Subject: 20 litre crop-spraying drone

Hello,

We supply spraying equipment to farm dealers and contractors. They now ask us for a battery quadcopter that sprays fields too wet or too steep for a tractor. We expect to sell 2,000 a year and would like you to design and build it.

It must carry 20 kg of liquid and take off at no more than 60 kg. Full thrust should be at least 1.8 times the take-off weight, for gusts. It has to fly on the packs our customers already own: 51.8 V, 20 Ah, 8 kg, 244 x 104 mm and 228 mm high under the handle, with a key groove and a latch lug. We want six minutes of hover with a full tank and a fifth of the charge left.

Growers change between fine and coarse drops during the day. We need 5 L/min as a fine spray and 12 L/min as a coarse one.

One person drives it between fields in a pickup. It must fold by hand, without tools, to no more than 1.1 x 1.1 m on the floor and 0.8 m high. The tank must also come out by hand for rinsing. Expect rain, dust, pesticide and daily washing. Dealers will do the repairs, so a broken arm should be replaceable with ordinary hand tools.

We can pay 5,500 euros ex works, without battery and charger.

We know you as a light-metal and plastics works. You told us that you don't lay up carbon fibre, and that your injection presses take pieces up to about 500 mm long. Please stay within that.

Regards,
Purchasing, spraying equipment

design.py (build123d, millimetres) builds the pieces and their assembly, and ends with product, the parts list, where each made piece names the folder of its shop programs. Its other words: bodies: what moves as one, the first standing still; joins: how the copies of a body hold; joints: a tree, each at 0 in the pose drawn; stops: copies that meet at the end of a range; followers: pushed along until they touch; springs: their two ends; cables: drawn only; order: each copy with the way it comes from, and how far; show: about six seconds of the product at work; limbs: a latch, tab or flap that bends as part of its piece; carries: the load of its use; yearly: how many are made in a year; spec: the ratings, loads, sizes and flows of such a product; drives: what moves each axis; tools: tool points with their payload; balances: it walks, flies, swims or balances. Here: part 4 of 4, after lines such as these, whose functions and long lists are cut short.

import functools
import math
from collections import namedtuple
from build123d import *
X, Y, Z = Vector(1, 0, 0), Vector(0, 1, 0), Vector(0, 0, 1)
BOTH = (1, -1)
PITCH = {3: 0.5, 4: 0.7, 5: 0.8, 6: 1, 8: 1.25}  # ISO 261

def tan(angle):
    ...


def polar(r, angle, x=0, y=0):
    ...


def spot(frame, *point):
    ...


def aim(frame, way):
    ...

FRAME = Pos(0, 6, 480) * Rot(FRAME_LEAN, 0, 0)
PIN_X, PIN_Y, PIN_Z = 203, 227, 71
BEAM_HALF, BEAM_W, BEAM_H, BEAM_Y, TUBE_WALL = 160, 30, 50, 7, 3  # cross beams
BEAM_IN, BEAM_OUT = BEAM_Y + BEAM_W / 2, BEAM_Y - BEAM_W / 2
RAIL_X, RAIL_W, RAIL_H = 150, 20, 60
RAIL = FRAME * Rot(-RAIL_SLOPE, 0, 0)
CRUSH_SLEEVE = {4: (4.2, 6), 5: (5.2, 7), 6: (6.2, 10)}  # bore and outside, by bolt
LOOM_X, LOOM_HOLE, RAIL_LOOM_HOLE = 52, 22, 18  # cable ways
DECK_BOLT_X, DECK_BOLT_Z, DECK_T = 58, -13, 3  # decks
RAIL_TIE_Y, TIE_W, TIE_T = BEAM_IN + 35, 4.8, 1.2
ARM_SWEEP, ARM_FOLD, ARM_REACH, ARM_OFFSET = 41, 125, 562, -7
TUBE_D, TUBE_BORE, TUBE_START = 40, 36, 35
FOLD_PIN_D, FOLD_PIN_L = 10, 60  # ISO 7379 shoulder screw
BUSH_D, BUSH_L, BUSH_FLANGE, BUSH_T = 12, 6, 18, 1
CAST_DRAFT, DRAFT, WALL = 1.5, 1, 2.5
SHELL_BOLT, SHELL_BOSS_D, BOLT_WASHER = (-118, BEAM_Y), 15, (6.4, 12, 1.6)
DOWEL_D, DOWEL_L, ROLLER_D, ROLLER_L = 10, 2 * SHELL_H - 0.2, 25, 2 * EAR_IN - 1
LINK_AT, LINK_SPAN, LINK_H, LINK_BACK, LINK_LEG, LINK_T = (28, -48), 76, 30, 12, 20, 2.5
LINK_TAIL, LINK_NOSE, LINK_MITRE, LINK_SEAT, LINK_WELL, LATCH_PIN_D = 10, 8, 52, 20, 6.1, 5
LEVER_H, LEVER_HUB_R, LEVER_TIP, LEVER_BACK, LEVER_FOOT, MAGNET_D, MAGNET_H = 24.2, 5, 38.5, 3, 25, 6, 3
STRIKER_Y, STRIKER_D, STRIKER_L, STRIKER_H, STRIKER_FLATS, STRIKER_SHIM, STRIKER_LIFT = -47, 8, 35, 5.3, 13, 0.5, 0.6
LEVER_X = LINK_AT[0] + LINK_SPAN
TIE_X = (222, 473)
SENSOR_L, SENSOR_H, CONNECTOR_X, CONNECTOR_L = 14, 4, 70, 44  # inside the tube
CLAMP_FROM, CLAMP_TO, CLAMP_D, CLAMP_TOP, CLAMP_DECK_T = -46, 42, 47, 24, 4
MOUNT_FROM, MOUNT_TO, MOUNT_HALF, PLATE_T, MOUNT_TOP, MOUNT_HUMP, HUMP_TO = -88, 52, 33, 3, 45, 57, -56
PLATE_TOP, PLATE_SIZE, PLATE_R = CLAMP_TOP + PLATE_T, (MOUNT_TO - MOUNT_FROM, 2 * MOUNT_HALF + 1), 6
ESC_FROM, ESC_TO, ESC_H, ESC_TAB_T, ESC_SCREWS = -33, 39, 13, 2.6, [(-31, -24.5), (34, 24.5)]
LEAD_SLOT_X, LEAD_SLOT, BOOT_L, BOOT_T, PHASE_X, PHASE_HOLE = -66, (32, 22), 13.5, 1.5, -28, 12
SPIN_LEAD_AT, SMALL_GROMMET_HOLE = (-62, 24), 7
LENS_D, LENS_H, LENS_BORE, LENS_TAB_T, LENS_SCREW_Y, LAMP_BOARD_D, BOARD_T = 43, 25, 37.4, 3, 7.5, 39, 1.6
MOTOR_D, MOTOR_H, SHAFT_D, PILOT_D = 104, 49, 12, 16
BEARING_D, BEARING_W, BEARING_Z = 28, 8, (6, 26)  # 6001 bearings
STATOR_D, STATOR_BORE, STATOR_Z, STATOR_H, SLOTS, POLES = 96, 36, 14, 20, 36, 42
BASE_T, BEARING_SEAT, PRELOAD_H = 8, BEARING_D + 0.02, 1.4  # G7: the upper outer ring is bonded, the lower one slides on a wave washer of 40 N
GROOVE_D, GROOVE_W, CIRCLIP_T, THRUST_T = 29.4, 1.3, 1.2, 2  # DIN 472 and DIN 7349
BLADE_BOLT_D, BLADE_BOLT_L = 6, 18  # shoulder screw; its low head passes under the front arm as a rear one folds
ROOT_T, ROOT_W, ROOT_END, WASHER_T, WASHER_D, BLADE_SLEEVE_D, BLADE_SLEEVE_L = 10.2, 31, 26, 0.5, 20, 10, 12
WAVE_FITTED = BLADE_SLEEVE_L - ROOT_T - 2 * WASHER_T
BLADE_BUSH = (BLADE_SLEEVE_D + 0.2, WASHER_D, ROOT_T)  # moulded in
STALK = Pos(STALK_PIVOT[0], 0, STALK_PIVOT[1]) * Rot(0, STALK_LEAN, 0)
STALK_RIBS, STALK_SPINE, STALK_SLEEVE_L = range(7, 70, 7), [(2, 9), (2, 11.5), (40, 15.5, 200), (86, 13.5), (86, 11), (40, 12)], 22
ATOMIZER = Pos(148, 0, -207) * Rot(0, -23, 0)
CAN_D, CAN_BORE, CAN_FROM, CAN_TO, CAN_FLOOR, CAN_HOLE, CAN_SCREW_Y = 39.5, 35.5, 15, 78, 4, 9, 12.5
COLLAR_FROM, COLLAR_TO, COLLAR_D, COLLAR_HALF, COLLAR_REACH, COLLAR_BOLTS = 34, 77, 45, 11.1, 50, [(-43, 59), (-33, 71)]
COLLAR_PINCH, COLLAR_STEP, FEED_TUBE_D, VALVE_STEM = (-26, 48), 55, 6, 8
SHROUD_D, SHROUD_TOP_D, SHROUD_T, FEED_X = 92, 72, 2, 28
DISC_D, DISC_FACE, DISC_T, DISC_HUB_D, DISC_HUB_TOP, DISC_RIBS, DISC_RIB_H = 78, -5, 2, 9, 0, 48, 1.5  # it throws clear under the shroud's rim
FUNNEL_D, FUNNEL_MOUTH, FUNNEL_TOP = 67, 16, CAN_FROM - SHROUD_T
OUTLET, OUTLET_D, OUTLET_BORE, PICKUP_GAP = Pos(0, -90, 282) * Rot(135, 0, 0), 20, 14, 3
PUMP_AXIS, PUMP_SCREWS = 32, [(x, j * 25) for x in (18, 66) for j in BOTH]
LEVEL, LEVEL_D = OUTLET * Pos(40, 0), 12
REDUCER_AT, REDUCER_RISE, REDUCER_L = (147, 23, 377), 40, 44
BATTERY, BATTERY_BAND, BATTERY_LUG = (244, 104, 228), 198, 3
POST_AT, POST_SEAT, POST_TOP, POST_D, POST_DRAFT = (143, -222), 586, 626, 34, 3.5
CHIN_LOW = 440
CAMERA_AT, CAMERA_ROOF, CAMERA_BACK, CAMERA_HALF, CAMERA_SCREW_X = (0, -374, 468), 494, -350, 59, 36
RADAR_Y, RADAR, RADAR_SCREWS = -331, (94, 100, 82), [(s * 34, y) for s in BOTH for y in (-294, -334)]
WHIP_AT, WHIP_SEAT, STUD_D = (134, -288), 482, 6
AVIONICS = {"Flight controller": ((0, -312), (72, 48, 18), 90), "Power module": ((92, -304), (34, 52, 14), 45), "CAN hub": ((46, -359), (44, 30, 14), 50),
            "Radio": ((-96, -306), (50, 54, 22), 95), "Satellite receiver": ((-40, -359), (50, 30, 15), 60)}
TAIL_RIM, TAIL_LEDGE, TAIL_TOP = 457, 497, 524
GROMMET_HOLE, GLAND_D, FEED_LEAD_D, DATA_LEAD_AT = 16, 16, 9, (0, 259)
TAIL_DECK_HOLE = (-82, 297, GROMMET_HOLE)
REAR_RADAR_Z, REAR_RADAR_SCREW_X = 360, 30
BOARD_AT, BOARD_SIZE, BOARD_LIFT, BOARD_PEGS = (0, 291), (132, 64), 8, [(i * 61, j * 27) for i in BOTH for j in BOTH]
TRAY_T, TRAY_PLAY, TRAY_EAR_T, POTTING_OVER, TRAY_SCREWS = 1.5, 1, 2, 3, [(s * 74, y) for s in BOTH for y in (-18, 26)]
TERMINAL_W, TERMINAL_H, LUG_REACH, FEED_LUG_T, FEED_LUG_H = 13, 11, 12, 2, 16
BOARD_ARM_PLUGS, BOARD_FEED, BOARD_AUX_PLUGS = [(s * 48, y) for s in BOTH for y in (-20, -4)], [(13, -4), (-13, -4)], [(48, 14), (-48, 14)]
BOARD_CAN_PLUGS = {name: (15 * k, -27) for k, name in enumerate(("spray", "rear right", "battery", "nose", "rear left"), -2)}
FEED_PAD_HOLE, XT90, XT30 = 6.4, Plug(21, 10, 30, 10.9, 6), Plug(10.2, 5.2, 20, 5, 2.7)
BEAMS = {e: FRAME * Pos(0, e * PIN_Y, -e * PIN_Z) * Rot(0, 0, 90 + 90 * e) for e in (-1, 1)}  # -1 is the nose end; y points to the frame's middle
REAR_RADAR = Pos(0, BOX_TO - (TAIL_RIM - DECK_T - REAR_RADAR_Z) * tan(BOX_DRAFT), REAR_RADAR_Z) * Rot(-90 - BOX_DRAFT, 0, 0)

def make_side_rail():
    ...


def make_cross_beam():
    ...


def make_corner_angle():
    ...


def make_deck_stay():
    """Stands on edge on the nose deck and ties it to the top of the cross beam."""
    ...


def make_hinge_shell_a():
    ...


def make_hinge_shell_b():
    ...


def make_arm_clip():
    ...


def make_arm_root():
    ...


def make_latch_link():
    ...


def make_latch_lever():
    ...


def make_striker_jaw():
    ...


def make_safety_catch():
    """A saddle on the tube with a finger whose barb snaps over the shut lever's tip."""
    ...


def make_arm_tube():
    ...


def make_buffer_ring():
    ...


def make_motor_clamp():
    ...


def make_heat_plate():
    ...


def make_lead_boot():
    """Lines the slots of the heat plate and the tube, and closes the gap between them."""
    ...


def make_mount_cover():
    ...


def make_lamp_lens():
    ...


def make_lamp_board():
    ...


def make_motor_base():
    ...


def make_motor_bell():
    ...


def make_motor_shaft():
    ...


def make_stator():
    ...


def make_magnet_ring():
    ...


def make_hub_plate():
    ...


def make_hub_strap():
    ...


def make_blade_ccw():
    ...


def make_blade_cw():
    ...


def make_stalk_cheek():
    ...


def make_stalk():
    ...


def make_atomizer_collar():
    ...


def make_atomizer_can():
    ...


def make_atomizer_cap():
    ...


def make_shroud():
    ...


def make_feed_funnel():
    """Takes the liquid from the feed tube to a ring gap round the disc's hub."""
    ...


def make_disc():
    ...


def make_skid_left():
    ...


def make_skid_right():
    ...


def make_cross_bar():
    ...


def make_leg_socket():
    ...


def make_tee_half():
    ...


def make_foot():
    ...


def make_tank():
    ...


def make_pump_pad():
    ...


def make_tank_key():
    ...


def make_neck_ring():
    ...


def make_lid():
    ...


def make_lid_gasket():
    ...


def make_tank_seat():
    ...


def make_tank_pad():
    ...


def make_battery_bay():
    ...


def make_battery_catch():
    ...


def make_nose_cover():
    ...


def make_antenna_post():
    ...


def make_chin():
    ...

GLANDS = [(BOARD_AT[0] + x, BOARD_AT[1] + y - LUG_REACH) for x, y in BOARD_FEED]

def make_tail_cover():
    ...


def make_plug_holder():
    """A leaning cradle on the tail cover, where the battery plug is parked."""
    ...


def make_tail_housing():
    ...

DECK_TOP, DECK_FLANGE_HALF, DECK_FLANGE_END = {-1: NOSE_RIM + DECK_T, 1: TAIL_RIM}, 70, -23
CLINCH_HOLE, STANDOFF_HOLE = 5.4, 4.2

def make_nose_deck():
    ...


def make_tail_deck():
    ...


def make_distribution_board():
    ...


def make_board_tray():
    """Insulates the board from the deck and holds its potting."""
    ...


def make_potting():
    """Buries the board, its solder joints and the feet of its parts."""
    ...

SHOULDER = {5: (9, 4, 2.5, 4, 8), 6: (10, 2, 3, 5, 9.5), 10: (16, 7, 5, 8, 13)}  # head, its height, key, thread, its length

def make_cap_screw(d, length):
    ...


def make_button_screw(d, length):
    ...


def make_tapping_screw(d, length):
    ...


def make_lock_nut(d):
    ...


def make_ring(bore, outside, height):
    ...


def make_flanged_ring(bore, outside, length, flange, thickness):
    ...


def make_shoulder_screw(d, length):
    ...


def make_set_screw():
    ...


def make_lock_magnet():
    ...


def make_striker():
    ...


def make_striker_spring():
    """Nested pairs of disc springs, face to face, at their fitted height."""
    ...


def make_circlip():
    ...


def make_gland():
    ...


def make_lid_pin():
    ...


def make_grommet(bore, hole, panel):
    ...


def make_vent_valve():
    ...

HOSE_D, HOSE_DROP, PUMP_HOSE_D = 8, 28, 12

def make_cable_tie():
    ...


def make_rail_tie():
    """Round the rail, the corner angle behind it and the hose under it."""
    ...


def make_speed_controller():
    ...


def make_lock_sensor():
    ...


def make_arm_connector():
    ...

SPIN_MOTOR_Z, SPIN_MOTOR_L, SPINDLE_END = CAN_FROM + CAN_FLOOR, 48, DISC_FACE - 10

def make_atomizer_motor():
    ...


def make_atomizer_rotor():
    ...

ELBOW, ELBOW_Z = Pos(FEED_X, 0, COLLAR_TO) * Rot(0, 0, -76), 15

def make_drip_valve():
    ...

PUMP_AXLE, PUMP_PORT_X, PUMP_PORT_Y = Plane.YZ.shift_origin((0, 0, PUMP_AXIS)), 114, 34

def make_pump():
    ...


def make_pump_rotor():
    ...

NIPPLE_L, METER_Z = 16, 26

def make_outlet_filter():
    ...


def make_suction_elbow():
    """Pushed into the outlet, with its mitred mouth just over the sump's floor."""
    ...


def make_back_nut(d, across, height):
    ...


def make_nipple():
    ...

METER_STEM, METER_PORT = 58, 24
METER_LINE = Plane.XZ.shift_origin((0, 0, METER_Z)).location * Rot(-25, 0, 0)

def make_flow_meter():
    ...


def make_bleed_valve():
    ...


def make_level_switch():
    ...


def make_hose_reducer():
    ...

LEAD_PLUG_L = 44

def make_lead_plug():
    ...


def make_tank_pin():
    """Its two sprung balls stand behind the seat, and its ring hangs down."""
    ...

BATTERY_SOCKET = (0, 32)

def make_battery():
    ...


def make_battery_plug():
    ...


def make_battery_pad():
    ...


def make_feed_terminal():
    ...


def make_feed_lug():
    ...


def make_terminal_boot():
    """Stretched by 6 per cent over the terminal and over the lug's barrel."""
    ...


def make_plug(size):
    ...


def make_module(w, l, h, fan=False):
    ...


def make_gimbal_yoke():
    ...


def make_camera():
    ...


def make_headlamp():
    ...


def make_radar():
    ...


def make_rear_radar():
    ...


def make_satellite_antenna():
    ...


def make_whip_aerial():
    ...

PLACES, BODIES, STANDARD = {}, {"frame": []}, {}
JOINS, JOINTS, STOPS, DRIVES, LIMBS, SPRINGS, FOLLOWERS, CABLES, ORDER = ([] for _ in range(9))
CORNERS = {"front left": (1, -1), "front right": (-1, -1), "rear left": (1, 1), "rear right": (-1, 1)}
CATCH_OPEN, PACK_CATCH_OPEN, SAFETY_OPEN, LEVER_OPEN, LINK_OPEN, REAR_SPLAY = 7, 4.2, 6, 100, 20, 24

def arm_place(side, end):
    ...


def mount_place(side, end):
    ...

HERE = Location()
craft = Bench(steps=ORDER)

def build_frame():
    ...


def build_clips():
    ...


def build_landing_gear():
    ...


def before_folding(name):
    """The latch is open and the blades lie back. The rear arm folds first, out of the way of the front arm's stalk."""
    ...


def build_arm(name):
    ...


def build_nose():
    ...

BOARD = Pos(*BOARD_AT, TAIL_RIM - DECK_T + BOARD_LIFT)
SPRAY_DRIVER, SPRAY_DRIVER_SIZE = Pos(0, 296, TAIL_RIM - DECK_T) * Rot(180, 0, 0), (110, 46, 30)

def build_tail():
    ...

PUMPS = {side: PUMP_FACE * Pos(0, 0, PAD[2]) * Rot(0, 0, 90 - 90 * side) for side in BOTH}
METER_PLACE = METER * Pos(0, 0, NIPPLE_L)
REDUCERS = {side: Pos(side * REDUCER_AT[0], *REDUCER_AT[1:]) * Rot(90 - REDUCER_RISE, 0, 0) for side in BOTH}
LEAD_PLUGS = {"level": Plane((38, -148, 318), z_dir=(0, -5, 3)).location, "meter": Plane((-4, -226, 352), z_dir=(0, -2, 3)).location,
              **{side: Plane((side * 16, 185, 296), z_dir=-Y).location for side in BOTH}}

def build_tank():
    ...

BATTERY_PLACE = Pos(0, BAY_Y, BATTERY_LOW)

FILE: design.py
BATTERY_PLUG = BATTERY_PLACE * Pos(*BATTERY_SOCKET, BATTERY[2])


def build_battery():
    """It slides down between the bay's guides, and the catch holds it on its foam pads."""
    pack = craft.put("Battery", BATTERY_PLACE, travel=420, body="battery")
    craft.put("Battery plug", BATTERY_PLUG, body="battery", join=(pack, "press"))
    JOINTS.append({"name": "battery", "type": "slide", "on": "frame", "moves": "battery", "at": BATTERY_PLACE.position, "axis": Z, "range": [0, BATTERY[2]], "comes_out": True,
                   "after": {"battery catch": PACK_CATCH_OPEN}, "holds_by": "hand"})
    STOPS.append({"joint": "battery", "at": 0, "between": [pack, "Battery pad-1"]})


build_frame()
build_landing_gear()
for corner_name in CORNERS:
    build_arm(corner_name)
build_tail()
build_clips()
build_nose()
build_tank()
build_battery()


# ---- Leads and hoses
def on(body, frame, *points):
    return [(body, spot(frame, *p)) for p in points]


def lay(d, finish, corners):
    """A lead along straight runs, with a bend of three and a half diameters at each corner."""
    points = [p for _, p in corners]
    runs = [b - a for a, b in zip(points, points[1:])]
    wanted = [0, *(3.5 * d * tan(a.get_angle(b) / 2) + 1 for a, b in zip(runs, runs[1:])), 0]
    share = [min(1, 0.98 * run.length / (wanted[k] + wanted[k + 1] + 1e-9)) for k, run in enumerate(runs)]
    through = [[*corners[0], runs[0].normalized()]]
    for k in range(1, len(runs)):
        back = wanted[k] * min(share[k - 1], share[k])
        for way, step in ((runs[k - 1].normalized(), -back), (runs[k].normalized(), back)):
            if (points[k] + way * step - through[-1][1]).length > 1.5:
                through.append([corners[k][0], points[k] + way * step, way])
    if (points[-1] - through[-1][1]).length < 1.5:
        through.pop()
    CABLES.append({"d": d, "finish": finish, "through": [*through, [*corners[-1], runs[-1].normalized()]]})


RED, BLACK, SIGNAL, HOSE, LEAD_PITCH = "red rubber", "black rubber", "dark grey rubber", "#e6e2d2 plastic", 5.2
LANES, RAIL_LANE, POTTED = [BEAM_Y + k * (DOWEL_D / 2 + 4) for k in BOTH], RAIL_X + 3, BOARD_T + POTTING_OVER


def slack(z):
    """Waves in the tube, which pull straight as the arm folds."""
    return [(x, ARM_OFFSET - 12 * (-1) ** k, z) for k, x in enumerate(range(395, 160, -45))]


def down_arm(name, k):
    """From the speed controller down the tube to the connector; k is the lead's place in the stack."""
    (side, end), body = CORNERS[name], f"{name} arm"
    y, z, x = k * LEAD_PITCH, -side * end * k * LEAD_PITCH, CONNECTOR_X + CONNECTOR_L
    return (on(body, mount_place(side, end), (ESC_FROM, y, 34), (-53, y, 34), (-87, y, 0), (-130, y, 0))
            + on(body, arm_place(side, end), *slack(z), (x + 25, ARM_OFFSET, z), (x, ARM_OFFSET, z)))


def round_fold(name, k):
    """On from the connector, past the roller that gives the leads their radius when the arm folds."""
    (side, end), place = CORNERS[name], arm_place(*CORNERS[name])
    y, z = -ROLLER_D / 2 - 3, -side * end * k * LEAD_PITCH
    return on(f"{name} arm", place, (CONNECTOR_X, ARM_OFFSET, z), (50, ARM_OFFSET, z)) + on("frame", place, (5, y, z), (-18, y, z))


def out_of_beam(side, end, y, k, top):
    """Along the beam beside its dowels, and up through its top."""
    x, z = -end * side * (LOOM_X + k * LEAD_PITCH), k * LEAD_PITCH
    turn = spot(BEAMS[end], x, BEAM_Y + (y - BEAM_Y) / 3, z)
    return on("frame", BEAMS[end], (-end * side * (PIN_X + SHELL_BOLT[0] - 4), y, z)) + [("frame", turn), ("frame", turn + aim(FRAME, Z) * (top - turn.Z))]


def along_rail(side, k, entry=RAIL_LANE):
    """From the front beam to the rear one, between the corner angles' bolts."""
    x, z = side * RAIL_LANE, k * LEAD_PITCH
    return (on("frame", BEAMS[-1], (side * entry, BEAM_IN + 22, z)) + on("frame", RAIL, (side * entry, -150, z), (x, 150, z))
            + on("frame", BEAMS[1], (-x, BEAM_IN + 22, z), (-x, 12, z), (-side * 110, LANES[0], z)))


def to_board(x, y, top, z=BOARD_T + XT30.height):
    end = spot(BOARD, x, y, z)
    return [("frame", Vector(end.X, end.Y, top)), ("frame", end)]


def socket_of(name, way, x=0):
    (at_x, at_y), (_, length, _), _ = AVIONICS[name]
    return on("frame", Pos(at_x + x, at_y + way * length / 2, DECK_TOP[-1] + 7), (0, way * 12, 0), (0, -way * 4, 0))


def plugged(d, before, plug, behind):
    """A lead that parts at an in-line plug."""
    lay(d, BLACK, before + on("frame", plug, (0, 0, -LEAD_PLUG_L / 2 - 10), (0, 0, -LEAD_PLUG_L / 2)))
    lay(d, BLACK, on("frame", plug, (0, 0, LEAD_PLUG_L / 2), (0, 0, LEAD_PLUG_L / 2 + 16)) + behind)


def wire_arms():
    inner, outer = LANES
    for name, (side, end) in CORNERS.items():
        mount, arm = mount_place(side, end), f"{name} arm"
        for k, finish in ((1, BLACK), (-1, RED)):
            top, x = 512 - 5 * min(end, 0), side * (BOARD_ARM_PLUGS[0][0] + k * XT90.pitch / 2)
            if end < 0:
                way = on("frame", BEAMS[-1], (side * (RAIL_X - 1), 7, k * LEAD_PITCH)) + along_rail(side, k, RAIL_X - 1) + out_of_beam(side, 1, inner, k, top)
            else:
                way = on("frame", BEAMS[1], (-side * 165, outer, k * LEAD_PITCH)) + out_of_beam(side, 1, outer, k, top)
            lay(5, finish, down_arm(name, k))
            lay(5, finish, round_fold(name, k) + way + to_board(x, -12 - 8 * end, top, BOARD_T + XT90.height))
        for x, y in (polar(3, turn, PHASE_X) for turn in (0, 120, 240)):
            lay(5, BLACK, on(arm, mount, (x, y, PLATE_TOP + ESC_H), (x, y, MOUNT_TOP + STATOR_Z - 4)))
        lay(2.5, SIGNAL, on(arm, mount, (ESC_FROM, 0, 31), (-57, 0, 31), (-60, 0, 0), (CLAMP_TO - 5, 0, 0)))
        x, y = LEVER_X + LEVER_FOOT + SENSOR_L / 2, ARM_OFFSET + (SENSOR_H - TUBE_BORE) / 2
        lay(2, SIGNAL, on(arm, arm_place(side, end), (x, y, 0), (410, y, 0)) + on(arm, mount, (-120, 0, 8), (-87, 0, 7), (-56, 0, 38), (ESC_FROM, 0, 38)))
        lay(3, SIGNAL, down_arm(name, 0))
        way = round_fold(name, 0) + on("frame", BEAMS[end], (-end * side * 165, outer, 0))
        if end < 0:
            lay(3, SIGNAL, way + out_of_beam(side, -1, outer, 0, 566) + on("frame", HERE, (side * 30, -255, 566)) + socket_of("Flight controller", 1, side * 15))
        else:
            lay(3, SIGNAL, way + out_of_beam(side, 1, outer, 0, 486) + to_board(*BOARD_CAN_PLUGS[name], 486, POTTED))


def wire_body():
    for side, name in ((1, "Power module"), (-1, "Flight controller")):
        nose = socket_of(name, 1, 8 * min(side, 0))[::-1] + on("frame", HERE, (side * 70, -252, 574)) + out_of_beam(side, -1, LANES[0], 0, 574)[::-1] + on("frame", BEAMS[-1], (side * RAIL_LANE, 12, 0))
        lay(4.5, SIGNAL, nose + along_rail(side, 0) + out_of_beam(side, 1, LANES[0], 0, 504) + (to_board(*BOARD_AUX_PLUGS[0], 504) if side > 0 else to_board(*BOARD_CAN_PLUGS["nose"], 500, POTTED)))
        x = side * POST_AT[0]
        lay(2.5, BLACK, on("frame", HERE, (x, POST_AT[1], POST_SEAT - 11), (x, POST_AT[1] - 2, 564), (side * 110, -262, 560), (side * 52, -290, 556), (side * 50, -340, 553), (-38 + 4 * side, -345, 553), (-38 + 4 * side, -356, DECK_TOP[-1] + 15)))
        lay(2.5, BLACK, on("frame", HERE, (side * WHIP_AT[0], WHIP_AT[1], WHIP_SEAT + 11), (side * WHIP_AT[0], WHIP_AT[1], 510), (side * 70, -290, 510), (side * 6, -266, 510), (side * 6, -266, 558 + 2 * side), (-96 + 18 * side, -286, 562), (-96 + 18 * side, -286, DECK_TOP[-1] + 22)))
    for x, y in GLANDS:
        plug = spot(BATTERY_PLUG, x, 0, 16)
        lay(FEED_LEAD_D, BLACK, on("frame", HERE, (x, y, BOARD.position.Z + BOARD_T + TERMINAL_H + FEED_LUG_H), (x, y, 565), (x, y - 30, 596), (x, plug.Y + 22, 596), plug))
    plug = spot(BATTERY_PLUG, 0, 0, 16)
    lay(4, BLACK, to_board(*BOARD_CAN_PLUGS["battery"], 485, POTTED)[::-1] + on("frame", HERE, (*DATA_LEAD_AT, 510), (*DATA_LEAD_AT, 580), (0, 243, 596), (0, plug.Y + 22, 596), plug))
    top = DECK_TOP[-1]
    for x, height in ((84, 14), (-75, 22)):
        lay(3, SIGNAL, on("frame", HERE, (x, -324, top + height), (x, -324, top + 34), (x / 3, -324, top + 34), (x / 3, -324, top + 18)))
    lay(3, SIGNAL, on("frame", HERE, (30, -344, top + 7), (30, -336, top + 7)))
    lay(3, SIGNAL, on("frame", HERE, (-24, -344, top + 7), (-24, -336, top + 7)))
    lay(3, SIGNAL, on("frame", HERE, (86, -326, top + 7), (86, -359, top + 7), (68, -359, top + 7)))
    lay(3, SIGNAL, on("frame", HERE, (0, -300, CHIN_LOW), (0, -300, 470), (2, -272, 500), (2, -272, top + 8)) + socket_of("Flight controller", 1, 2)[1:])
    lay(3, SIGNAL, on("frame", HERE, (*CAMERA_AT[:2], CAMERA_ROOF), (*CAMERA_AT[:2], 512), (-2, -272, 512), (-2, -272, top + 8)) + socket_of("Flight controller", 1, -2)[1:])
    x, y, _ = TAIL_DECK_HOLE
    lay(4.5, BLACK, to_board(*BOARD_AUX_PLUGS[1], 503)[::-1] + on("frame", HERE, (x, y + 2, 503), (x, y + 2, 436), (-SPRAY_DRIVER_SIZE[0] / 2, y, 436)))
    lay(3, SIGNAL, to_board(*BOARD_CAN_PLUGS["spray"], 488, POTTED)[::-1] + on("frame", HERE, (-30, y, 488), (x, y - 2.5, 488), (x, y - 2.5, 438), (-SPRAY_DRIVER_SIZE[0] / 2, y - 8, 438)))
    low = TAIL_RIM - DECK_T - SPRAY_DRIVER_SIZE[2]
    lay(3, SIGNAL, on("frame", REAR_RADAR, (0, 0, 0), (0, 0, -22)) + on("frame", HERE, (0, 309, low)))
    for side in BOTH:
        plugged(4.5, on("frame", HERE, (side * 3, 285, low), (side * 3, 285, 296)), LEAD_PLUGS[side], on("frame", PUMPS[side], (24, 0, PUMP_AXIS + 46), (24, 0, PUMP_AXIS + 20)))
    plugged(3, on("frame", LEVEL, (0, 18, 12), (0, 26, 12)), LEAD_PLUGS["level"],
            on("frame", HERE, (30, -205, 356), (4, -268, 405), (4, -268, 470), (3, -261, 500), (3, -261, 560), (10, -300, 560), (10, -300, top + 18)))
    plugged(3, on("frame", METER_PLACE * METER_LINE, (0, 16, -24), (0, 34, -24)), LEAD_PLUGS["meter"],
            on("frame", HERE, (-4, -268, 415), (-4, -268, 470), (-3, -261, 500), (-3, -261, 568), (46, -359, 568), (46, -359, top + 14)))


def lay_hoses():
    for side, name in ((1, "front left"), (-1, "front right")):
        pump, mount, place, arm, stalk = PUMPS[side], mount_place(side, -1), arm_place(side, -1), f"{name} arm", f"{name} stalk"
        lay(PUMP_HOSE_D, HOSE, on("frame", METER_PLACE * METER_LINE, (side * 11, 0, METER_PORT), (side * 11, 0, 52)) + on("frame", HERE, (side * 55, -68, 165))
            + on("frame", pump, (PUMP_PORT_X, side * 80, PUMP_AXIS), (PUMP_PORT_X, side * PUMP_PORT_Y, PUMP_AXIS)))
        under_fold = on("frame", BEAMS[-1], (side * 145, RAIL_TIE_Y + 25, -57), (side * 145, RAIL_TIE_Y - 8, -47)) + on("frame", place, (24, 14, -side * 68))
        lay(PUMP_HOSE_D, HOSE, on("frame", pump, (PUMP_PORT_X, -side * PUMP_PORT_Y, PUMP_AXIS), (PUMP_PORT_X, -side * 76, PUMP_AXIS))
            + on("frame", REDUCERS[side], (0, 0, -9), (0, 0, 0)))
        lay(HOSE_D, HOSE, on("frame", REDUCERS[side], (0, 0, REDUCER_L), (0, 0, REDUCER_L + 30)) + under_fold
            + on(arm, place, (90, ARM_OFFSET, -side * HOSE_DROP), (TIE_X[1] + 11, ARM_OFFSET, -side * HOSE_DROP))
            + on(arm, mount, (-10, -6, -72)) + on(stalk, mount * STALK, (42, -6, -2), (90, -6, -2)) + on(stalk, mount * ATOMIZER * ELBOW, (0, -13, ELBOW_Z)))
        lay(FEED_TUBE_D, HOSE, on(stalk, mount * ATOMIZER, (FEED_X, 0, COLLAR_TO - VALVE_STEM), (FEED_X, 0, FUNNEL_TOP)))
        lay(4, BLACK, on(arm, mount, (ESC_FROM, 16, 38), (*SPIN_LEAD_AT, 41), (*SPIN_LEAD_AT, -8), (-54, 18, -36), (-10, 6, -72)) + on(stalk, mount * STALK, (42, 6, 0), (88, 6, -3))
            + on(stalk, mount * ATOMIZER, (0, 0, 99), (0, 0, SPIN_MOTOR_Z + SPIN_MOTOR_L)))


wire_arms()
wire_body()
lay_hoses()


def copies(name, piece):
    return [place * piece for place in PLACES[name]]


if __name__ == "__main__":
    assembly = Compound(children=[
        *copies("Cross beam", make_cross_beam()),  # Cross beam
        *copies("Beam sleeve", make_ring(*CRUSH_SLEEVE[6], BEAM_W - TUBE_WALL)),  # Beam sleeve
        *copies("Deck sleeve", make_ring(*CRUSH_SLEEVE[5], BEAM_W - TUBE_WALL)),  # Deck sleeve
        *copies("Loom grommet", make_grommet(18, LOOM_HOLE, TUBE_WALL)),  # Loom grommet
        *copies("Loom bush", make_flanged_ring(16, RAIL_LOOM_HOLE, TUBE_WALL, 21, 1)),  # Loom bush
        *copies("Corner angle", make_corner_angle()),  # Corner angle
        *copies("Side rail", make_side_rail()),  # Side rail
        *copies("Rail sleeve", make_ring(*CRUSH_SLEEVE[6], RAIL_W - TUBE_WALL)),  # Rail sleeve
        *copies("Small rail sleeve", make_ring(*CRUSH_SLEEVE[4], RAIL_W - TUBE_WALL)),  # Small rail sleeve
        *copies("Bay sleeve", make_ring(*CRUSH_SLEEVE[5], BEAM_H - TUBE_WALL)),  # Bay sleeve
        *copies("Hinge shell A", make_hinge_shell_a()),  # Hinge shell A
        *copies("Lock sensor", make_lock_sensor()),  # Lock sensor
        *copies("Hinge shell B", make_hinge_shell_b()),  # Hinge shell B
        *copies("Shell dowel", make_ring(6.2, DOWEL_D - 0.02, DOWEL_L)),  # Shell dowel
        *copies("Washer M6", make_ring(*BOLT_WASHER)),  # Washer M6
        *copies("Leg socket", make_leg_socket()),  # Leg socket
        *copies("Skid left", make_skid_left()),  # Skid left
        *copies("Foot", make_foot()),  # Foot
        *copies("Skid right", make_skid_right()),  # Skid right
        *copies("Tee half", make_tee_half()),  # Tee half
        *copies("Cross bar", make_cross_bar()),  # Cross bar
        *copies("Arm root", make_arm_root()),  # Arm root
        *copies("Fold bush", make_flanged_ring(FOLD_PIN_D + 0.04, BUSH_D, BUSH_L, BUSH_FLANGE, BUSH_T)),  # Fold bush
        *copies("Striker shim", make_ring(STRIKER_D + 0.1, 16, STRIKER_SHIM)),  # Striker shim
        *copies("Striker spring", make_striker_spring()),  # Striker spring
        *copies("Striker jaw", make_striker_jaw()),  # Striker jaw
        *copies("Striker", make_striker()),  # Striker
        *copies("Lock magnet", make_lock_magnet()),  # Lock magnet
        *copies("Arm tube", make_arm_tube()),  # Arm tube
        *copies("Set screw", make_set_screw()),  # Set screw
        *copies("Buffer ring", make_buffer_ring()),  # Buffer ring
        *copies("Cable tie", make_cable_tie()),  # Cable tie
        *copies("Motor clamp", make_motor_clamp()),  # Motor clamp
        *copies("Heat plate", make_heat_plate()),  # Heat plate
        *copies("Lead boot", make_lead_boot()),  # Lead boot
        *copies("Pod grommet", make_grommet(4, SMALL_GROMMET_HOLE, PLATE_T)),  # Pod grommet
        *copies("Speed controller", make_speed_controller()),  # Speed controller
        *copies("Mount cover", make_mount_cover()),  # Mount cover
        *copies("Motor sleeve", make_ring(4.2, 6, MOUNT_TOP - PLATE_TOP)),  # Motor sleeve
        *copies("Motor base", make_motor_base()),  # Motor base
        *copies("Motor bell", make_motor_bell()),  # Motor bell
        *copies("Motor shaft", make_motor_shaft()),  # Motor shaft
        *copies("Magnet ring", make_magnet_ring()),  # Magnet ring
        *copies("Bearing outer ring", make_ring(17.6, BEARING_D, BEARING_W)),  # Bearing outer ring
        *copies("Bearing inner ring", make_ring(SHAFT_D, 17.1, BEARING_W)),  # Bearing inner ring
        *copies("Bearing spacer", make_ring(SHAFT_D + 0.1, 16, BEARING_Z[1] - BEARING_Z[0] - BEARING_W)),  # Bearing spacer
        *copies("Preload washer", make_ring(23, 27.6, PRELOAD_H)),  # Preload washer
        *copies("Circlip", make_circlip()),  # Circlip
        *copies("Stator", make_stator()),  # Stator
        *copies("Thrust washer", make_ring(5.3, 15, THRUST_T)),  # Thrust washer
        *copies("Stalk cheek", make_stalk_cheek()),  # Stalk cheek
        *copies("Lamp lens", make_lamp_lens()),  # Lamp lens
        *copies("Lamp board", make_lamp_board()),  # Lamp board
        *copies("Atomizer can", make_atomizer_can()),  # Atomizer can
        *copies("Atomizer motor", make_atomizer_motor()),  # Atomizer motor
        *copies("Atomizer rotor", make_atomizer_rotor()),  # Atomizer rotor
        *copies("Atomizer collar", make_atomizer_collar()),  # Atomizer collar
        *copies("Shroud", make_shroud()),  # Shroud
        *copies("Feed funnel", make_feed_funnel()),  # Feed funnel
        *copies("Disc", make_disc()),  # Disc
        *copies("Atomizer cap", make_atomizer_cap()),  # Atomizer cap
        *copies("Drip valve", make_drip_valve()),  # Drip valve
        *copies("Stalk", make_stalk()),  # Stalk
        *copies("Stalk sleeve", make_ring(4.2, 10, STALK_SLEEVE_L)),  # Stalk sleeve
        *copies("Arm connector", make_arm_connector()),  # Arm connector
        *copies("Lead roller", make_ring(FOLD_PIN_D + 0.2, ROLLER_D, ROLLER_L)),  # Lead roller
        *copies("Fold pin", make_shoulder_screw(FOLD_PIN_D, FOLD_PIN_L)),  # Fold pin
        *copies("Latch link", make_latch_link()),  # Latch link
        *copies("Latch lever", make_latch_lever()),  # Latch lever
        *copies("Lever pin", make_shoulder_screw(LATCH_PIN_D, LINK_H)),  # Lever pin
        *copies("Link pin", make_shoulder_screw(LATCH_PIN_D, 2 * LINK_SEAT)),  # Link pin
        *copies("Safety catch", make_safety_catch()),  # Safety catch
        *copies("Hub plate", make_hub_plate()),  # Hub plate
        *copies("Blade sleeve", make_ring(BLADE_BOLT_D + 0.1, BLADE_SLEEVE_D, BLADE_SLEEVE_L)),  # Blade sleeve
        *copies("Blade washer", make_ring(BLADE_SLEEVE_D + 0.2, WASHER_D, WASHER_T)),  # Blade washer
        *copies("Blade bush", make_ring(*BLADE_BUSH)),  # Blade bush
        *copies("Blade CW", make_blade_cw()),  # Blade CW
        *copies("Wave spring", make_ring(10.5, WASHER_D, WAVE_FITTED)),  # Wave spring
        *copies("Hub strap", make_hub_strap()),  # Hub strap
        *copies("Blade bolt", make_shoulder_screw(BLADE_BOLT_D, BLADE_BOLT_L)),  # Blade bolt
        *copies("Blade CCW", make_blade_ccw()),  # Blade CCW
        *copies("Tail deck", make_tail_deck()),  # Tail deck
        *copies("Clinch nut", make_flanged_ring(4, CLINCH_HOLE, 0.9, 7.9, 2)),  # Clinch nut
        *copies("Standoff", make_ring(3, STANDOFF_HOLE, BOARD_LIFT)),  # Standoff
        *copies("Grommet", make_grommet(12, GROMMET_HOLE, DECK_T)),  # Grommet
        *copies("Battery bay", make_battery_bay()),  # Battery bay
        *copies("Battery pad", make_battery_pad()),  # Battery pad
        *copies("Battery catch", make_battery_catch()),  # Battery catch
        *copies("Distribution board", make_distribution_board()),  # Distribution board
        *copies("Arm plug", make_plug(XT90)),  # Arm plug
        *copies("Outlet plug", make_plug(XT30)),  # Outlet plug
        *copies("Feed terminal", make_feed_terminal()),  # Feed terminal
        *copies("Board tray", make_board_tray()),  # Board tray
        *copies("Potting", make_potting()),  # Potting
        *copies("Feed lug", make_feed_lug()),  # Feed lug
        *copies("Terminal boot", make_terminal_boot()),  # Terminal boot
        *copies("Spray driver", make_module(*SPRAY_DRIVER_SIZE)),  # Spray driver
        *copies("Tail housing", make_tail_housing()),  # Tail housing
        *copies("Rear radar", make_rear_radar()),  # Rear radar
        *copies("Tail cover", make_tail_cover()),  # Tail cover
        *copies("Data grommet", make_grommet(4, SMALL_GROMMET_HOLE, WALL)),  # Data grommet
        *copies("Plug holder", make_plug_holder()),  # Plug holder
        *copies("Gland", make_gland()),  # Gland
        *copies("Gland nut", make_back_nut(GLAND_D, 22, 5)),  # Gland nut
        *copies("Arm clip", make_arm_clip()),  # Arm clip
        *copies("Tank", make_tank()),  # Tank
        *copies("Tank seat", make_tank_seat()),  # Tank seat
        *copies("Tank pad", make_tank_pad()),  # Tank pad
        *copies("Pump pad", make_pump_pad()),  # Pump pad
        *copies("Neck ring", make_neck_ring()),  # Neck ring
        *copies("Tank key", make_tank_key()),  # Tank key
        *copies("Outlet filter", make_outlet_filter()),  # Outlet filter
        *copies("Nipple", make_nipple()),  # Nipple
        *copies("Flow meter", make_flow_meter()),  # Flow meter
        *copies("Bleed valve", make_bleed_valve()),  # Bleed valve
        *copies("Outlet nut", make_back_nut(OUTLET_D, 27, 8)),  # Outlet nut
        *copies("Pump", make_pump()),  # Pump
        *copies("Pump rotor", make_pump_rotor()),  # Pump rotor
        *copies("Level switch", make_level_switch()),  # Level switch
        *copies("Sensor nut", make_back_nut(LEVEL_D, 19, 8)),  # Sensor nut
        *copies("Suction elbow", make_suction_elbow()),  # Suction elbow
        *copies("Tank pin", make_tank_pin()),  # Tank pin
        *copies("Hose reducer", make_hose_reducer()),  # Hose reducer

        *copies("Rail tie", make_rail_tie()),  # Rail tie
        *copies("Lead plug", make_lead_plug()),  # Lead plug
        *copies("Lid", make_lid()),  # Lid
        *copies("Lid gasket", make_lid_gasket()),  # Lid gasket
        *copies("Vent valve", make_vent_valve()),  # Vent valve
        *copies("Lid pin", make_lid_pin()),  # Lid pin
        *copies("Nose deck", make_nose_deck()),  # Nose deck
        *copies("Deck stay", make_deck_stay()),  # Deck stay
        *copies("Flight controller", make_module(*AVIONICS["Flight controller"][1])),  # Flight controller
        *copies("Power module", make_module(*AVIONICS["Power module"][1])),  # Power module
        *copies("CAN hub", make_module(*AVIONICS["CAN hub"][1])),  # CAN hub
        *copies("Radio", make_module(*AVIONICS["Radio"][1], fan=True)),  # Radio
        *copies("Satellite receiver", make_module(*AVIONICS["Satellite receiver"][1])),  # Satellite receiver
        *copies("Chin", make_chin()),  # Chin
        *copies("Gimbal yoke", make_gimbal_yoke()),  # Gimbal yoke
        *copies("Camera", make_camera()),  # Camera
        *copies("Headlamp", make_headlamp()),  # Headlamp
        *copies("Whip aerial", make_whip_aerial()),  # Whip aerial
        *copies("Radar", make_radar()),  # Radar
        *copies("Nose cover", make_nose_cover()),  # Nose cover
        *copies("Satellite antenna", make_satellite_antenna()),  # Satellite antenna
        *copies("Antenna post", make_antenna_post()),  # Antenna post
        *copies("Battery", make_battery()),  # Battery
        *copies("Battery plug", make_battery_plug()),  # Battery plug
        *copies("Button screw 3x12", make_button_screw(3, 12)),  # Button screw 3x12
        *copies("Button screw 3x16", make_button_screw(3, 16)),  # Button screw 3x16
        *copies("Button screw 3x25", make_button_screw(3, 25)),  # Button screw 3x25
        *copies("Button screw 3x6", make_button_screw(3, 6)),  # Button screw 3x6
        *copies("Button screw 3x8", make_button_screw(3, 8)),  # Button screw 3x8
        *copies("Button screw 4x10", make_button_screw(4, 10)),  # Button screw 4x10
        *copies("Button screw 4x30", make_button_screw(4, 30)),  # Button screw 4x30
        *copies("Button screw 4x35", make_button_screw(4, 35)),  # Button screw 4x35
        *copies("Button screw 4x40", make_button_screw(4, 40)),  # Button screw 4x40
        *copies("Button screw 4x8", make_button_screw(4, 8)),  # Button screw 4x8
        *copies("Button screw 5x10", make_button_screw(5, 10)),  # Button screw 5x10
        *copies("Button screw 5x40", make_button_screw(5, 40)),  # Button screw 5x40
        *copies("Button screw 6x10", make_button_screw(6, 10)),  # Button screw 6x10
        *copies("Cap screw 3x10", make_cap_screw(3, 10)),  # Cap screw 3x10
        *copies("Cap screw 4x14", make_cap_screw(4, 14)),  # Cap screw 4x14
        *copies("Cap screw 4x30", make_cap_screw(4, 30)),  # Cap screw 4x30
        *copies("Cap screw 5x70", make_cap_screw(5, 70)),  # Cap screw 5x70
        *copies("Cap screw 6x80", make_cap_screw(6, 80)),  # Cap screw 6x80
        *copies("Frame screw 6x35", make_button_screw(6, 35)),  # Frame screw 6x35
        *copies("Frame screw 6x50", make_button_screw(6, 50)),  # Frame screw 6x50
        *copies("Lock nut M3", make_lock_nut(3)),  # Lock nut M3
        *copies("Lock nut M4", make_lock_nut(4)),  # Lock nut M4
        *copies("Lock nut M5", make_lock_nut(5)),  # Lock nut M5
        *copies("Lock nut M6", make_lock_nut(6)),  # Lock nut M6
        *copies("Lock nut M8", make_lock_nut(8)),  # Lock nut M8
        *copies("Tapping screw 2.9x13", make_tapping_screw(2.9, 13)),  # Tapping screw 2.9x13
        *copies("Tapping screw 3.9x13", make_tapping_screw(3.9, 13)),  # Tapping screw 3.9x13
        *copies("Tapping screw 3.9x9.5", make_tapping_screw(3.9, 9.5)),  # Tapping screw 3.9x9.5
    ])

AL, HARD_AL, NYLON, CAST, SHEET, PROFILE = "aluminium 6061-T6", "aluminium 7075-T6", "PA6-GF30", "aluminium A380", "aluminium 5052-H32", "aluminium 6063-T6"
ANODISED, PAINTED, DARK, ORANGE = "black anodised", "black paint", "black plastic", "#f0701e plastic"
MADE = {
    "Side rail": (PROFILE, ANODISED), "Cross beam": (AL, ANODISED), "Corner angle": (AL, ANODISED), "Hinge shell A": (CAST, PAINTED), "Hinge shell B": (CAST, PAINTED),
    "Arm clip": (NYLON, DARK), "Arm root": (CAST, PAINTED), "Latch link": (AL, ANODISED), "Latch lever": (HARD_AL, ANODISED), "Buffer ring": ("rubber EPDM", BLACK),
    "Striker jaw": (AL, ANODISED), "Safety catch": ("PA6", DARK), "Lead boot": ("rubber EPDM", BLACK), "Feed funnel": ("acetal (POM)", DARK), "Deck stay": (AL, ANODISED),
    "Motor clamp": (AL, ANODISED), "Heat plate": (SHEET, ANODISED), "Mount cover": (NYLON, DARK), "Lamp lens": ("PC", "#8cf0b0 plastic"), "Lamp board": ("FR4", "green"),
    "Motor base": (AL, ANODISED), "Motor bell": (AL, ANODISED), "Motor shaft": ("stainless steel 303", "stainless steel"), "Hub plate": (AL, ANODISED), "Hub strap": (AL, ANODISED),
    "Blade CCW": (NYLON, "#4a4e58 plastic"), "Blade CW": (NYLON, "#4a4e58 plastic"),
    "Stalk cheek": (SHEET, ANODISED), "Stalk": (NYLON, DARK), "Atomizer collar": (PROFILE, ANODISED), "Atomizer can": (AL, ANODISED), "Atomizer cap": ("rubber EPDM", BLACK),
    "Shroud": (NYLON, DARK), "Disc": ("acetal (POM)", DARK), "Skid left": (AL, ANODISED), "Skid right": (AL, ANODISED), "Cross bar": (AL, ANODISED),
    "Leg socket": (CAST, PAINTED), "Tee half": (NYLON, DARK), "Foot": ("rubber EPDM", BLACK), "Tank": ("HDPE", "white plastic"), "Pump pad": ("HDPE", DARK),
    "Tank key": ("HDPE", "white plastic"), "Neck ring": ("HDPE", DARK), "Lid": ("PP", "#34373e plastic"), "Lid gasket": ("foam", "black foam"), "Tank seat": (NYLON, DARK), "Tank pad": ("rubber EPDM", BLACK),
    "Battery bay": (NYLON, DARK), "Nose cover": ("ASA", ORANGE), "Antenna post": ("ASA", ORANGE), "Chin": (NYLON, DARK), "Tail cover": ("ASA", ORANGE),
    "Tail housing": (NYLON, DARK), "Nose deck": (SHEET, ANODISED), "Tail deck": (SHEET, ANODISED), "Distribution board": ("FR4", "green"),
    "Board tray": ("PC V0", DARK), "Battery catch": (NYLON, DARK), "Plug holder": ("ASA", DARK),
}


def unit(what, grams, finish=DARK, material="PA6", threads=()):
    return {"bought": what, "grams": grams, "finish": finish, "material": material, **({"threads": list(threads)} if threads else {})}


def thread(d, start, end, male=False):
    return {"male": male, "d": d, "pitch": PITCH.get(d, 1.5), "from": start, "to": end}


def shoulder_screw(d, length, grams, form="ISO 7379"):
    *_, thread_d, thread_l = SHOULDER[d]
    return unit(f"shoulder screw {form} {d} x {length}, M{thread_d}, stainless", grams, "stainless steel", "stainless steel 304", [thread(thread_d, (0, 0, -length), (0, 0, -length - thread_l), True)])


def crush_sleeve(bolt, width, grams):
    return unit("spacer sleeve {} x {} x {}".format(*CRUSH_SLEEVE[bolt], width - TUBE_WALL), grams, ANODISED, HARD_AL)


MOTOR_KIT = "frameless brushless outrunner motor 9620, 36 slots, 42 poles, 100 KV, 54 V 2000 W"
SPIN_MOTOR, PUMP_UNIT = "sealed brushless motor 3548 with driver, 54 V 200 W", "impeller pump with brushless motor 54 V 75 W, 7.5 L/min at 2 bar, push-in ports 12 and 8 mm"
GIMBAL = "camera with two lamps and pitch servo gimbal, 12 V 10 W"
BOUGHT = {
    "Arm tube": unit("carbon fibre tube 40 x 36 with an insulating outer ply of glass, cut to length and drilled, edges sealed", 208, "#24262b plastic", "carbon fibre"),
    "Rail sleeve": crush_sleeve(6, RAIL_W, 2.3), "Small rail sleeve": crush_sleeve(4, RAIL_W, 0.7), "Beam sleeve": crush_sleeve(6, BEAM_W, 3.7),
    "Deck sleeve": crush_sleeve(5, BEAM_W, 1.3), "Bay sleeve": crush_sleeve(5, BEAM_H, 2.3),
    "Shell dowel": unit("dowel sleeve 6.2 x 10 f7 x 63.8", 8.6, ANODISED, HARD_AL),
    "Washer M6": {"bought": "ISO7089 M6", "finish": "stainless steel"},
    "Fold pin": shoulder_screw(FOLD_PIN_D, FOLD_PIN_L, 52), "Blade bolt": shoulder_screw(BLADE_BOLT_D, BLADE_BOLT_L, 6.4, "with low head"),
    "Lever pin": shoulder_screw(LATCH_PIN_D, LINK_H, 7), "Link pin": shoulder_screw(LATCH_PIN_D, 2 * LINK_SEAT, 8.6),
    "Lead roller": unit("nylon spacer sleeve 10.2 x 25 x 33", 15),
    "Arm connector": unit("sealed keyed in-line plug and socket, mated, 2 poles 70 A, 140 A at peak, and 4 signal poles, snap-in contacts", 24),
    "Pod grommet": unit("rubber membrane grommet 4 x 7 x 3", 0.3, BLACK, "rubber EPDM"),
    "Fold bush": unit("flanged plain bush 10 x 12 x 7, flange 18, bronze with PTFE lining", 3, "bronze", "phosphor bronze"),
    "Set screw": {"bought": "ISO4026 M3x4", "finish": "stainless steel"},
    "Striker": {"bought": "ISO4017 M8x35", "finish": "stainless steel"},
    "Striker shim": unit("shim washer 8 x 16 x 0.5", 0.6, "stainless steel", "stainless spring steel 301"),
    "Striker spring": unit("stack of 12 disc springs DIN 2093 A 16 x 8.2 x 0.9 in 6 nested pairs, free length 12.9, 1200 N/mm", 12.6, "stainless steel", "stainless spring steel 301"),
    "Lock magnet": {"bought": "MAGNET 6x3"},
    "Loom grommet": unit("rubber grommet 18 x 22 x 3", 2, BLACK, "rubber EPDM"),
    "Loom bush": unit("rubber cable bush 16 x 18 x 3", 0.5, BLACK, "rubber EPDM"),
    "Lock sensor": unit("Hall proximity sensor 12 V, switches at 60 mT, potted", 2),
    "Cable tie": unit("cable tie 4.8 x 200", 1.3, "white plastic"),
    "Speed controller": unit("potted brushless speed controller 14S 120 A, 150 A at peak, CAN, with 12 V and 54 V outlets", 120, "aluminium", AL),
    "Stator": unit(MOTOR_KIT, 560, "copper", "electrical steel M270-35A"),
    "Magnet ring": unit(MOTOR_KIT, 220, PAINTED, "steel"),
    "Bearing outer ring": {"bought": "BEARING 6001"}, "Bearing inner ring": {"bought": "BEARING 6001"},  # sealed on both sides, clearance C3
    "Bearing spacer": unit("spacer sleeve 12.1 x 16 x 12", 8, "stainless steel", "stainless steel 304"),
    "Preload washer": unit("wave spring washer for bearing 6001, 27.6 x 23 x 0.3, free height 3.4, 20 N/mm", 0.4, "stainless steel", "stainless spring steel 301"),
    "Thrust washer": unit("thick washer DIN 7349 M5, 15 x 2, 200 HV", 2.4, "stainless steel", "stainless steel 304"),
    "Circlip": unit("bore circlip DIN 472 28 x 1.2, groove 29.4 x 1.3", 1.8, "stainless steel", "stainless spring steel 301"),
    "Motor sleeve": unit("spacer sleeve 4.2 x 6 x 18", 2, "stainless steel", "stainless steel 304"),
    "Stalk sleeve": unit("spacer sleeve 4.2 x 10 x 22", 4, ANODISED, AL),
    "Wave spring": unit("wave spring 10.5 x 20 x 0.25, 3 waves, free height 1.35, 135 N/mm", 0.5, "stainless steel", "stainless spring steel 301"),
    "Blade sleeve": unit("spacer sleeve 6.1 x 10 x 12", 4.7, "stainless steel", "stainless steel 304"),
    "Blade bush": unit("knurled mould-in sleeve 10.2 x 20 x 10.2", 6.4, "aluminium", AL),
    "Blade washer": unit("ptfe washer M10, 10.2 x 20 x 0.5", 0.25, "white plastic", "PTFE"),
    "Atomizer motor": unit(SPIN_MOTOR, 125, "aluminium", AL, [thread(3, (0, k * CAN_SCREW_Y, 0), (0, k * CAN_SCREW_Y, 7)) for k in BOTH]),
    "Atomizer rotor": unit(SPIN_MOTOR, 58, "stainless steel", "stainless steel 304", [thread(5, (0, 0, DISC_FACE - 1), (0, 0, SPINDLE_END), True)]),
    "Drip valve": unit("swivel elbow with anti-drip check valve 0.3 bar, FKM, M8 with sealing ring, push-in 8 mm", 9, threads=[thread(8, (0, 0, 0), (0, 0, -VALVE_STEM), True)]),
    "Pump": unit(PUMP_UNIT, 390), "Pump rotor": unit(PUMP_UNIT, 130, "stainless steel", "stainless steel 316"),
    "Outlet filter": unit("tank outlet M20 with gasket and 50 mesh strainer", 60, DARK, "PP", [thread(OUTLET_D, (0, 0, 0), (0, 0, -14), True), thread(16, (0, 8, 42), (0, 8, 30))]),
    "Outlet nut": unit("back nut M20 x 1.5", 3, DARK, "PP", [thread(OUTLET_D, (0, 0, 0), (0, 0, 8))]),
    "Nipple": unit("hexagon nipple M16 x 1.5", 60, "brass", "brass CW617N", [thread(16, (0, 0, 0), (0, 0, -10), True), thread(16, (0, 0, NIPPLE_L), (0, 0, NIPPLE_L + 9), True)]),
    "Flow meter": unit("two-channel flow meter 15 L/min, 12 V, push-in ports 12 mm", 70, "white plastic", "PP", [thread(16, (0, 0, 0), (0, 0, 10)), thread(12, spot(METER_LINE, 0, 0, -METER_STEM), spot(METER_LINE, 0, 0, 10 - METER_STEM))]),
    "Bleed valve": unit("air bleed valve M12", 30, DARK, "PP", [thread(12, (0, 0, 0), (0, 0, -8), True)]),
    "Level switch": unit("liquid level sensor 12 V, M12, with gasket", 18, DARK, "PP", [thread(LEVEL_D, (0, 0, 0), (0, 0, -30), True)]),
    "Sensor nut": unit("back nut M12 x 1.5", 1.5, DARK, "PP", [thread(LEVEL_D, (0, 0, 0), (0, 0, 8))]),
    "Lid pin": unit("knurled pin 3 x 36, stainless", 2, "stainless steel", "stainless steel 303"),
    "Vent valve": unit("snap-in duckbill and umbrella valve for a 6 mm hole, lets air in from 5 mbar and out from 15", 0.4, BLACK, "rubber FKM"),
    "Suction elbow": unit("plug-in stem elbow 14 mm, its leg cut to a mitre", 5, DARK, "PP"),
    "Hose reducer": unit("push-in reducer 12 to 8 mm with release collars, FKM", 12, DARK, "PP"),
    "Lead plug": unit("keyed in-line plug and socket IP67, mated, 4 poles 4 A", 9),
    "Tank pin": unit("detent pin 5 x 20 with two spring balls and ring, stainless", 6, "stainless steel", "stainless steel 304"),
    "Rail tie": unit("cable tie 4.8 x 250", 1.6, "white plastic"),
    "Battery pad": unit("self-adhesive EPDM foam pad 30 x 4, 40 kPa at a quarter squeezed", 0.5, "black foam", "foam"),
    "Battery": unit("lithium battery pack 14S 51.8 V 20 Ah 25 C with protection, thermistor, fuse, power switch, CAN, key groove and latch lug", 8000, "#a9adb3 plastic", "PC"),
    "Battery plug": unit("keyed latching anti-spark battery plug 200 A, 450 A at peak, with 4 signal pins", 70),
    "Arm plug": unit("XT90 keyed plug and socket, mated, 90 A, 120 A at peak", 15, "yellow plastic"),
    "Outlet plug": unit("XT30 keyed plug and socket, mated, 15 A", 3, "yellow plastic"),
    "Feed terminal": unit("solder-in power terminal M6, 250 A, tinned brass", 13, "tin", "brass C360", [thread(6, (0, 0, TERMINAL_H), (0, 0, 0.5))]),
    "Feed lug": unit("tubular cable lug 16 mm2, M6, angled 90 degrees", 7, "tin", "copper"),
    "Terminal boot": unit("rubber insulating boot for an M6 terminal", 2.5, BLACK, "rubber EPDM"),
    "Potting": unit("soft polyurethane potting resin, 0.8 W/mK", 60, material="resin"),
    "Data grommet": unit("rubber grommet 4 x 7 x 2.5", 0.3, BLACK, "rubber EPDM"),
    "Grommet": unit("rubber grommet 12 x 16 x 3", 1, BLACK, "rubber EPDM"),
    "Gland": {"bought": "GLAND M16", "finish": DARK},
    "Gland nut": unit("back nut M16 x 1.5", 1.5, threads=[thread(GLAND_D, (0, 0, 0), (0, 0, 5))]),
    "Clinch nut": {"bought": "CLINCH M4"}, "Standoff": {"bought": f"STANDOFF M3x{BOARD_LIFT}"},
    **{name: unit(f"{name.lower()}, cased, on foam tape", grams) for name, (_, _, grams) in AVIONICS.items()},
    "Spray driver": unit("potted pump driver 54 V 2 x 5 A, CAN, on thermal tape", 190, "aluminium", AL),
    "Gimbal yoke": unit(GIMBAL, 50, threads=[thread(3, (k * CAMERA_SCREW_X, 0, CAMERA_ROOF - CAMERA_AT[2]), (k * CAMERA_SCREW_X, 0, CAMERA_ROOF - CAMERA_AT[2] - 6)) for k in BOTH]),
    "Camera": unit(GIMBAL, 80), "Headlamp": unit("collimator lens 16 mm", 1, "white plastic", "PC"),
    "Radar": unit("obstacle and terrain radar 24 GHz, 12 V 6 W", 380, threads=[thread(4, (x, y - RADAR_Y, 0), (x, y - RADAR_Y, -10)) for x, y in RADAR_SCREWS]),
    "Rear radar": unit("obstacle radar 24 GHz, 12 V 3 W", 130, threads=[thread(4, (k * REAR_RADAR_SCREW_X, 0, 0), (k * REAR_RADAR_SCREW_X, 0, 10)) for k in BOTH]),
    "Satellite antenna": unit("helical GNSS antenna with M6 stud", 18, threads=[thread(STUD_D, (0, 0, 0), (0, 0, -11), True)]),
    "Whip aerial": unit("whip aerial 2.4 GHz with M6 stud", 16, threads=[thread(STUD_D, (0, 0, 0), (0, 0, 11), True)]),
}
ROTORS, SPRAY = [f"{name} rotor" for name in CORNERS], ["front left disc", "front right disc", "left pump", "right pump"]
STOWED = before_folding("front left") | before_folding("front right")


def both(joint, value):
    return {joint.format(side): value for side in ("left", "right")}


product = {
    "name": "Crop-spraying quadcopter, 20 L",
    "yearly": 2000,
    "pieces": {**{name: {"folder": name.lower().replace(" ", "_"), "material": material, "finish": finish} for name, (material, finish) in MADE.items()}, **BOUGHT, **STANDARD},
    "bodies": BODIES,
    # Screws in tapped metal are set with thread locker, but for those of the lenses; it isn't listed
    "joins": JOINS,
    "joints": JOINTS,
    "stops": STOPS,
    "limbs": LIMBS,
    "springs": SPRINGS,
    "followers": FOLLOWERS,
    "drives": DRIVES,
    "tools": [{"on": "Tank-1", "at": [0, -25, 490], "payload_kg": 20}],
    "balances": True,
    # 51.8 V, 145 A in hover: battery (its switch cuts every drive), two 6 AWG leads, lugs on M6 terminals, potted distribution board.
    #   Four plugs, 35 A each and 110 A at peak: two 10 AWG leads by the arm's connector to each speed controller,
    #   and three 10 AWG phases to its stator (65 A in hover, 136 A at peak).
    #   Each speed controller feeds its arm's lamp (12 V, 100 mA) and lock sensor (12 V), and at the front the atomizer (54 V, 4 A).
    #   Fused outlet, 10 A: spray driver, one plugged cable to each pump (1.5 A), and one from its 12 V outlet to the rear radar.
    #   Fused outlet, 10 A: cable in the left rail to the power module.
    # 12 V, 5 A from the power module: flight controller, CAN hub, radio, satellite receiver, radar, camera, flow meter, level sensor.
    # CAN: flight controller to the front speed controllers, and by the cable in the right rail and the board to the rear ones, the spray driver and the battery.
    # The frame's looms are drawn in from the board's end with bare contacts, which then snap into their housings.
    # Liquid: sump, suction elbow, strainer, flow meter, two pumps, reducers, arm hoses, anti-drip valves, feed tubes, funnels, the discs' hubs;
    #   air follows through the lids' valves.
    "cables": CABLES,
    "order": ORDER,
    "carries": [{"on": ["Tank-1"], "newtons": 200}],
    "spec": {"grams": 31500, "volts": 51.8,
             "flows": [{"of": "water", "bar": 2, "in": spot(OUTLET, 0, 0, -10), "out": spot(mount_place(side, -1) * ATOMIZER, FEED_X, 0, CAN_FROM), "bore": 3.5} for side in BOTH]},
    "show": [
        {"move": {**dict.fromkeys(ROTORS, 1440), **dict.fromkeys(SPRAY, 2160), "camera pitch": 50}, "seconds": 3, "steady": True},
        {"move": {f"{name} safety": SAFETY_OPEN for name in CORNERS}, "seconds": 0.2},
        {"move": {name: value + 1440 * (name in ROTORS) for name, value in STOWED.items() if not name.endswith(("safety", "link", "fold"))}, "seconds": 0.8},
        {"move": {f"{name} link": LINK_OPEN for name in CORNERS}, "seconds": 0.3},
        {"move": both("rear {} fold", ARM_FOLD), "seconds": 1},
        {"move": both("front {} fold", ARM_FOLD) | both("front {} stalk", 60), "seconds": 1},
    ],
}
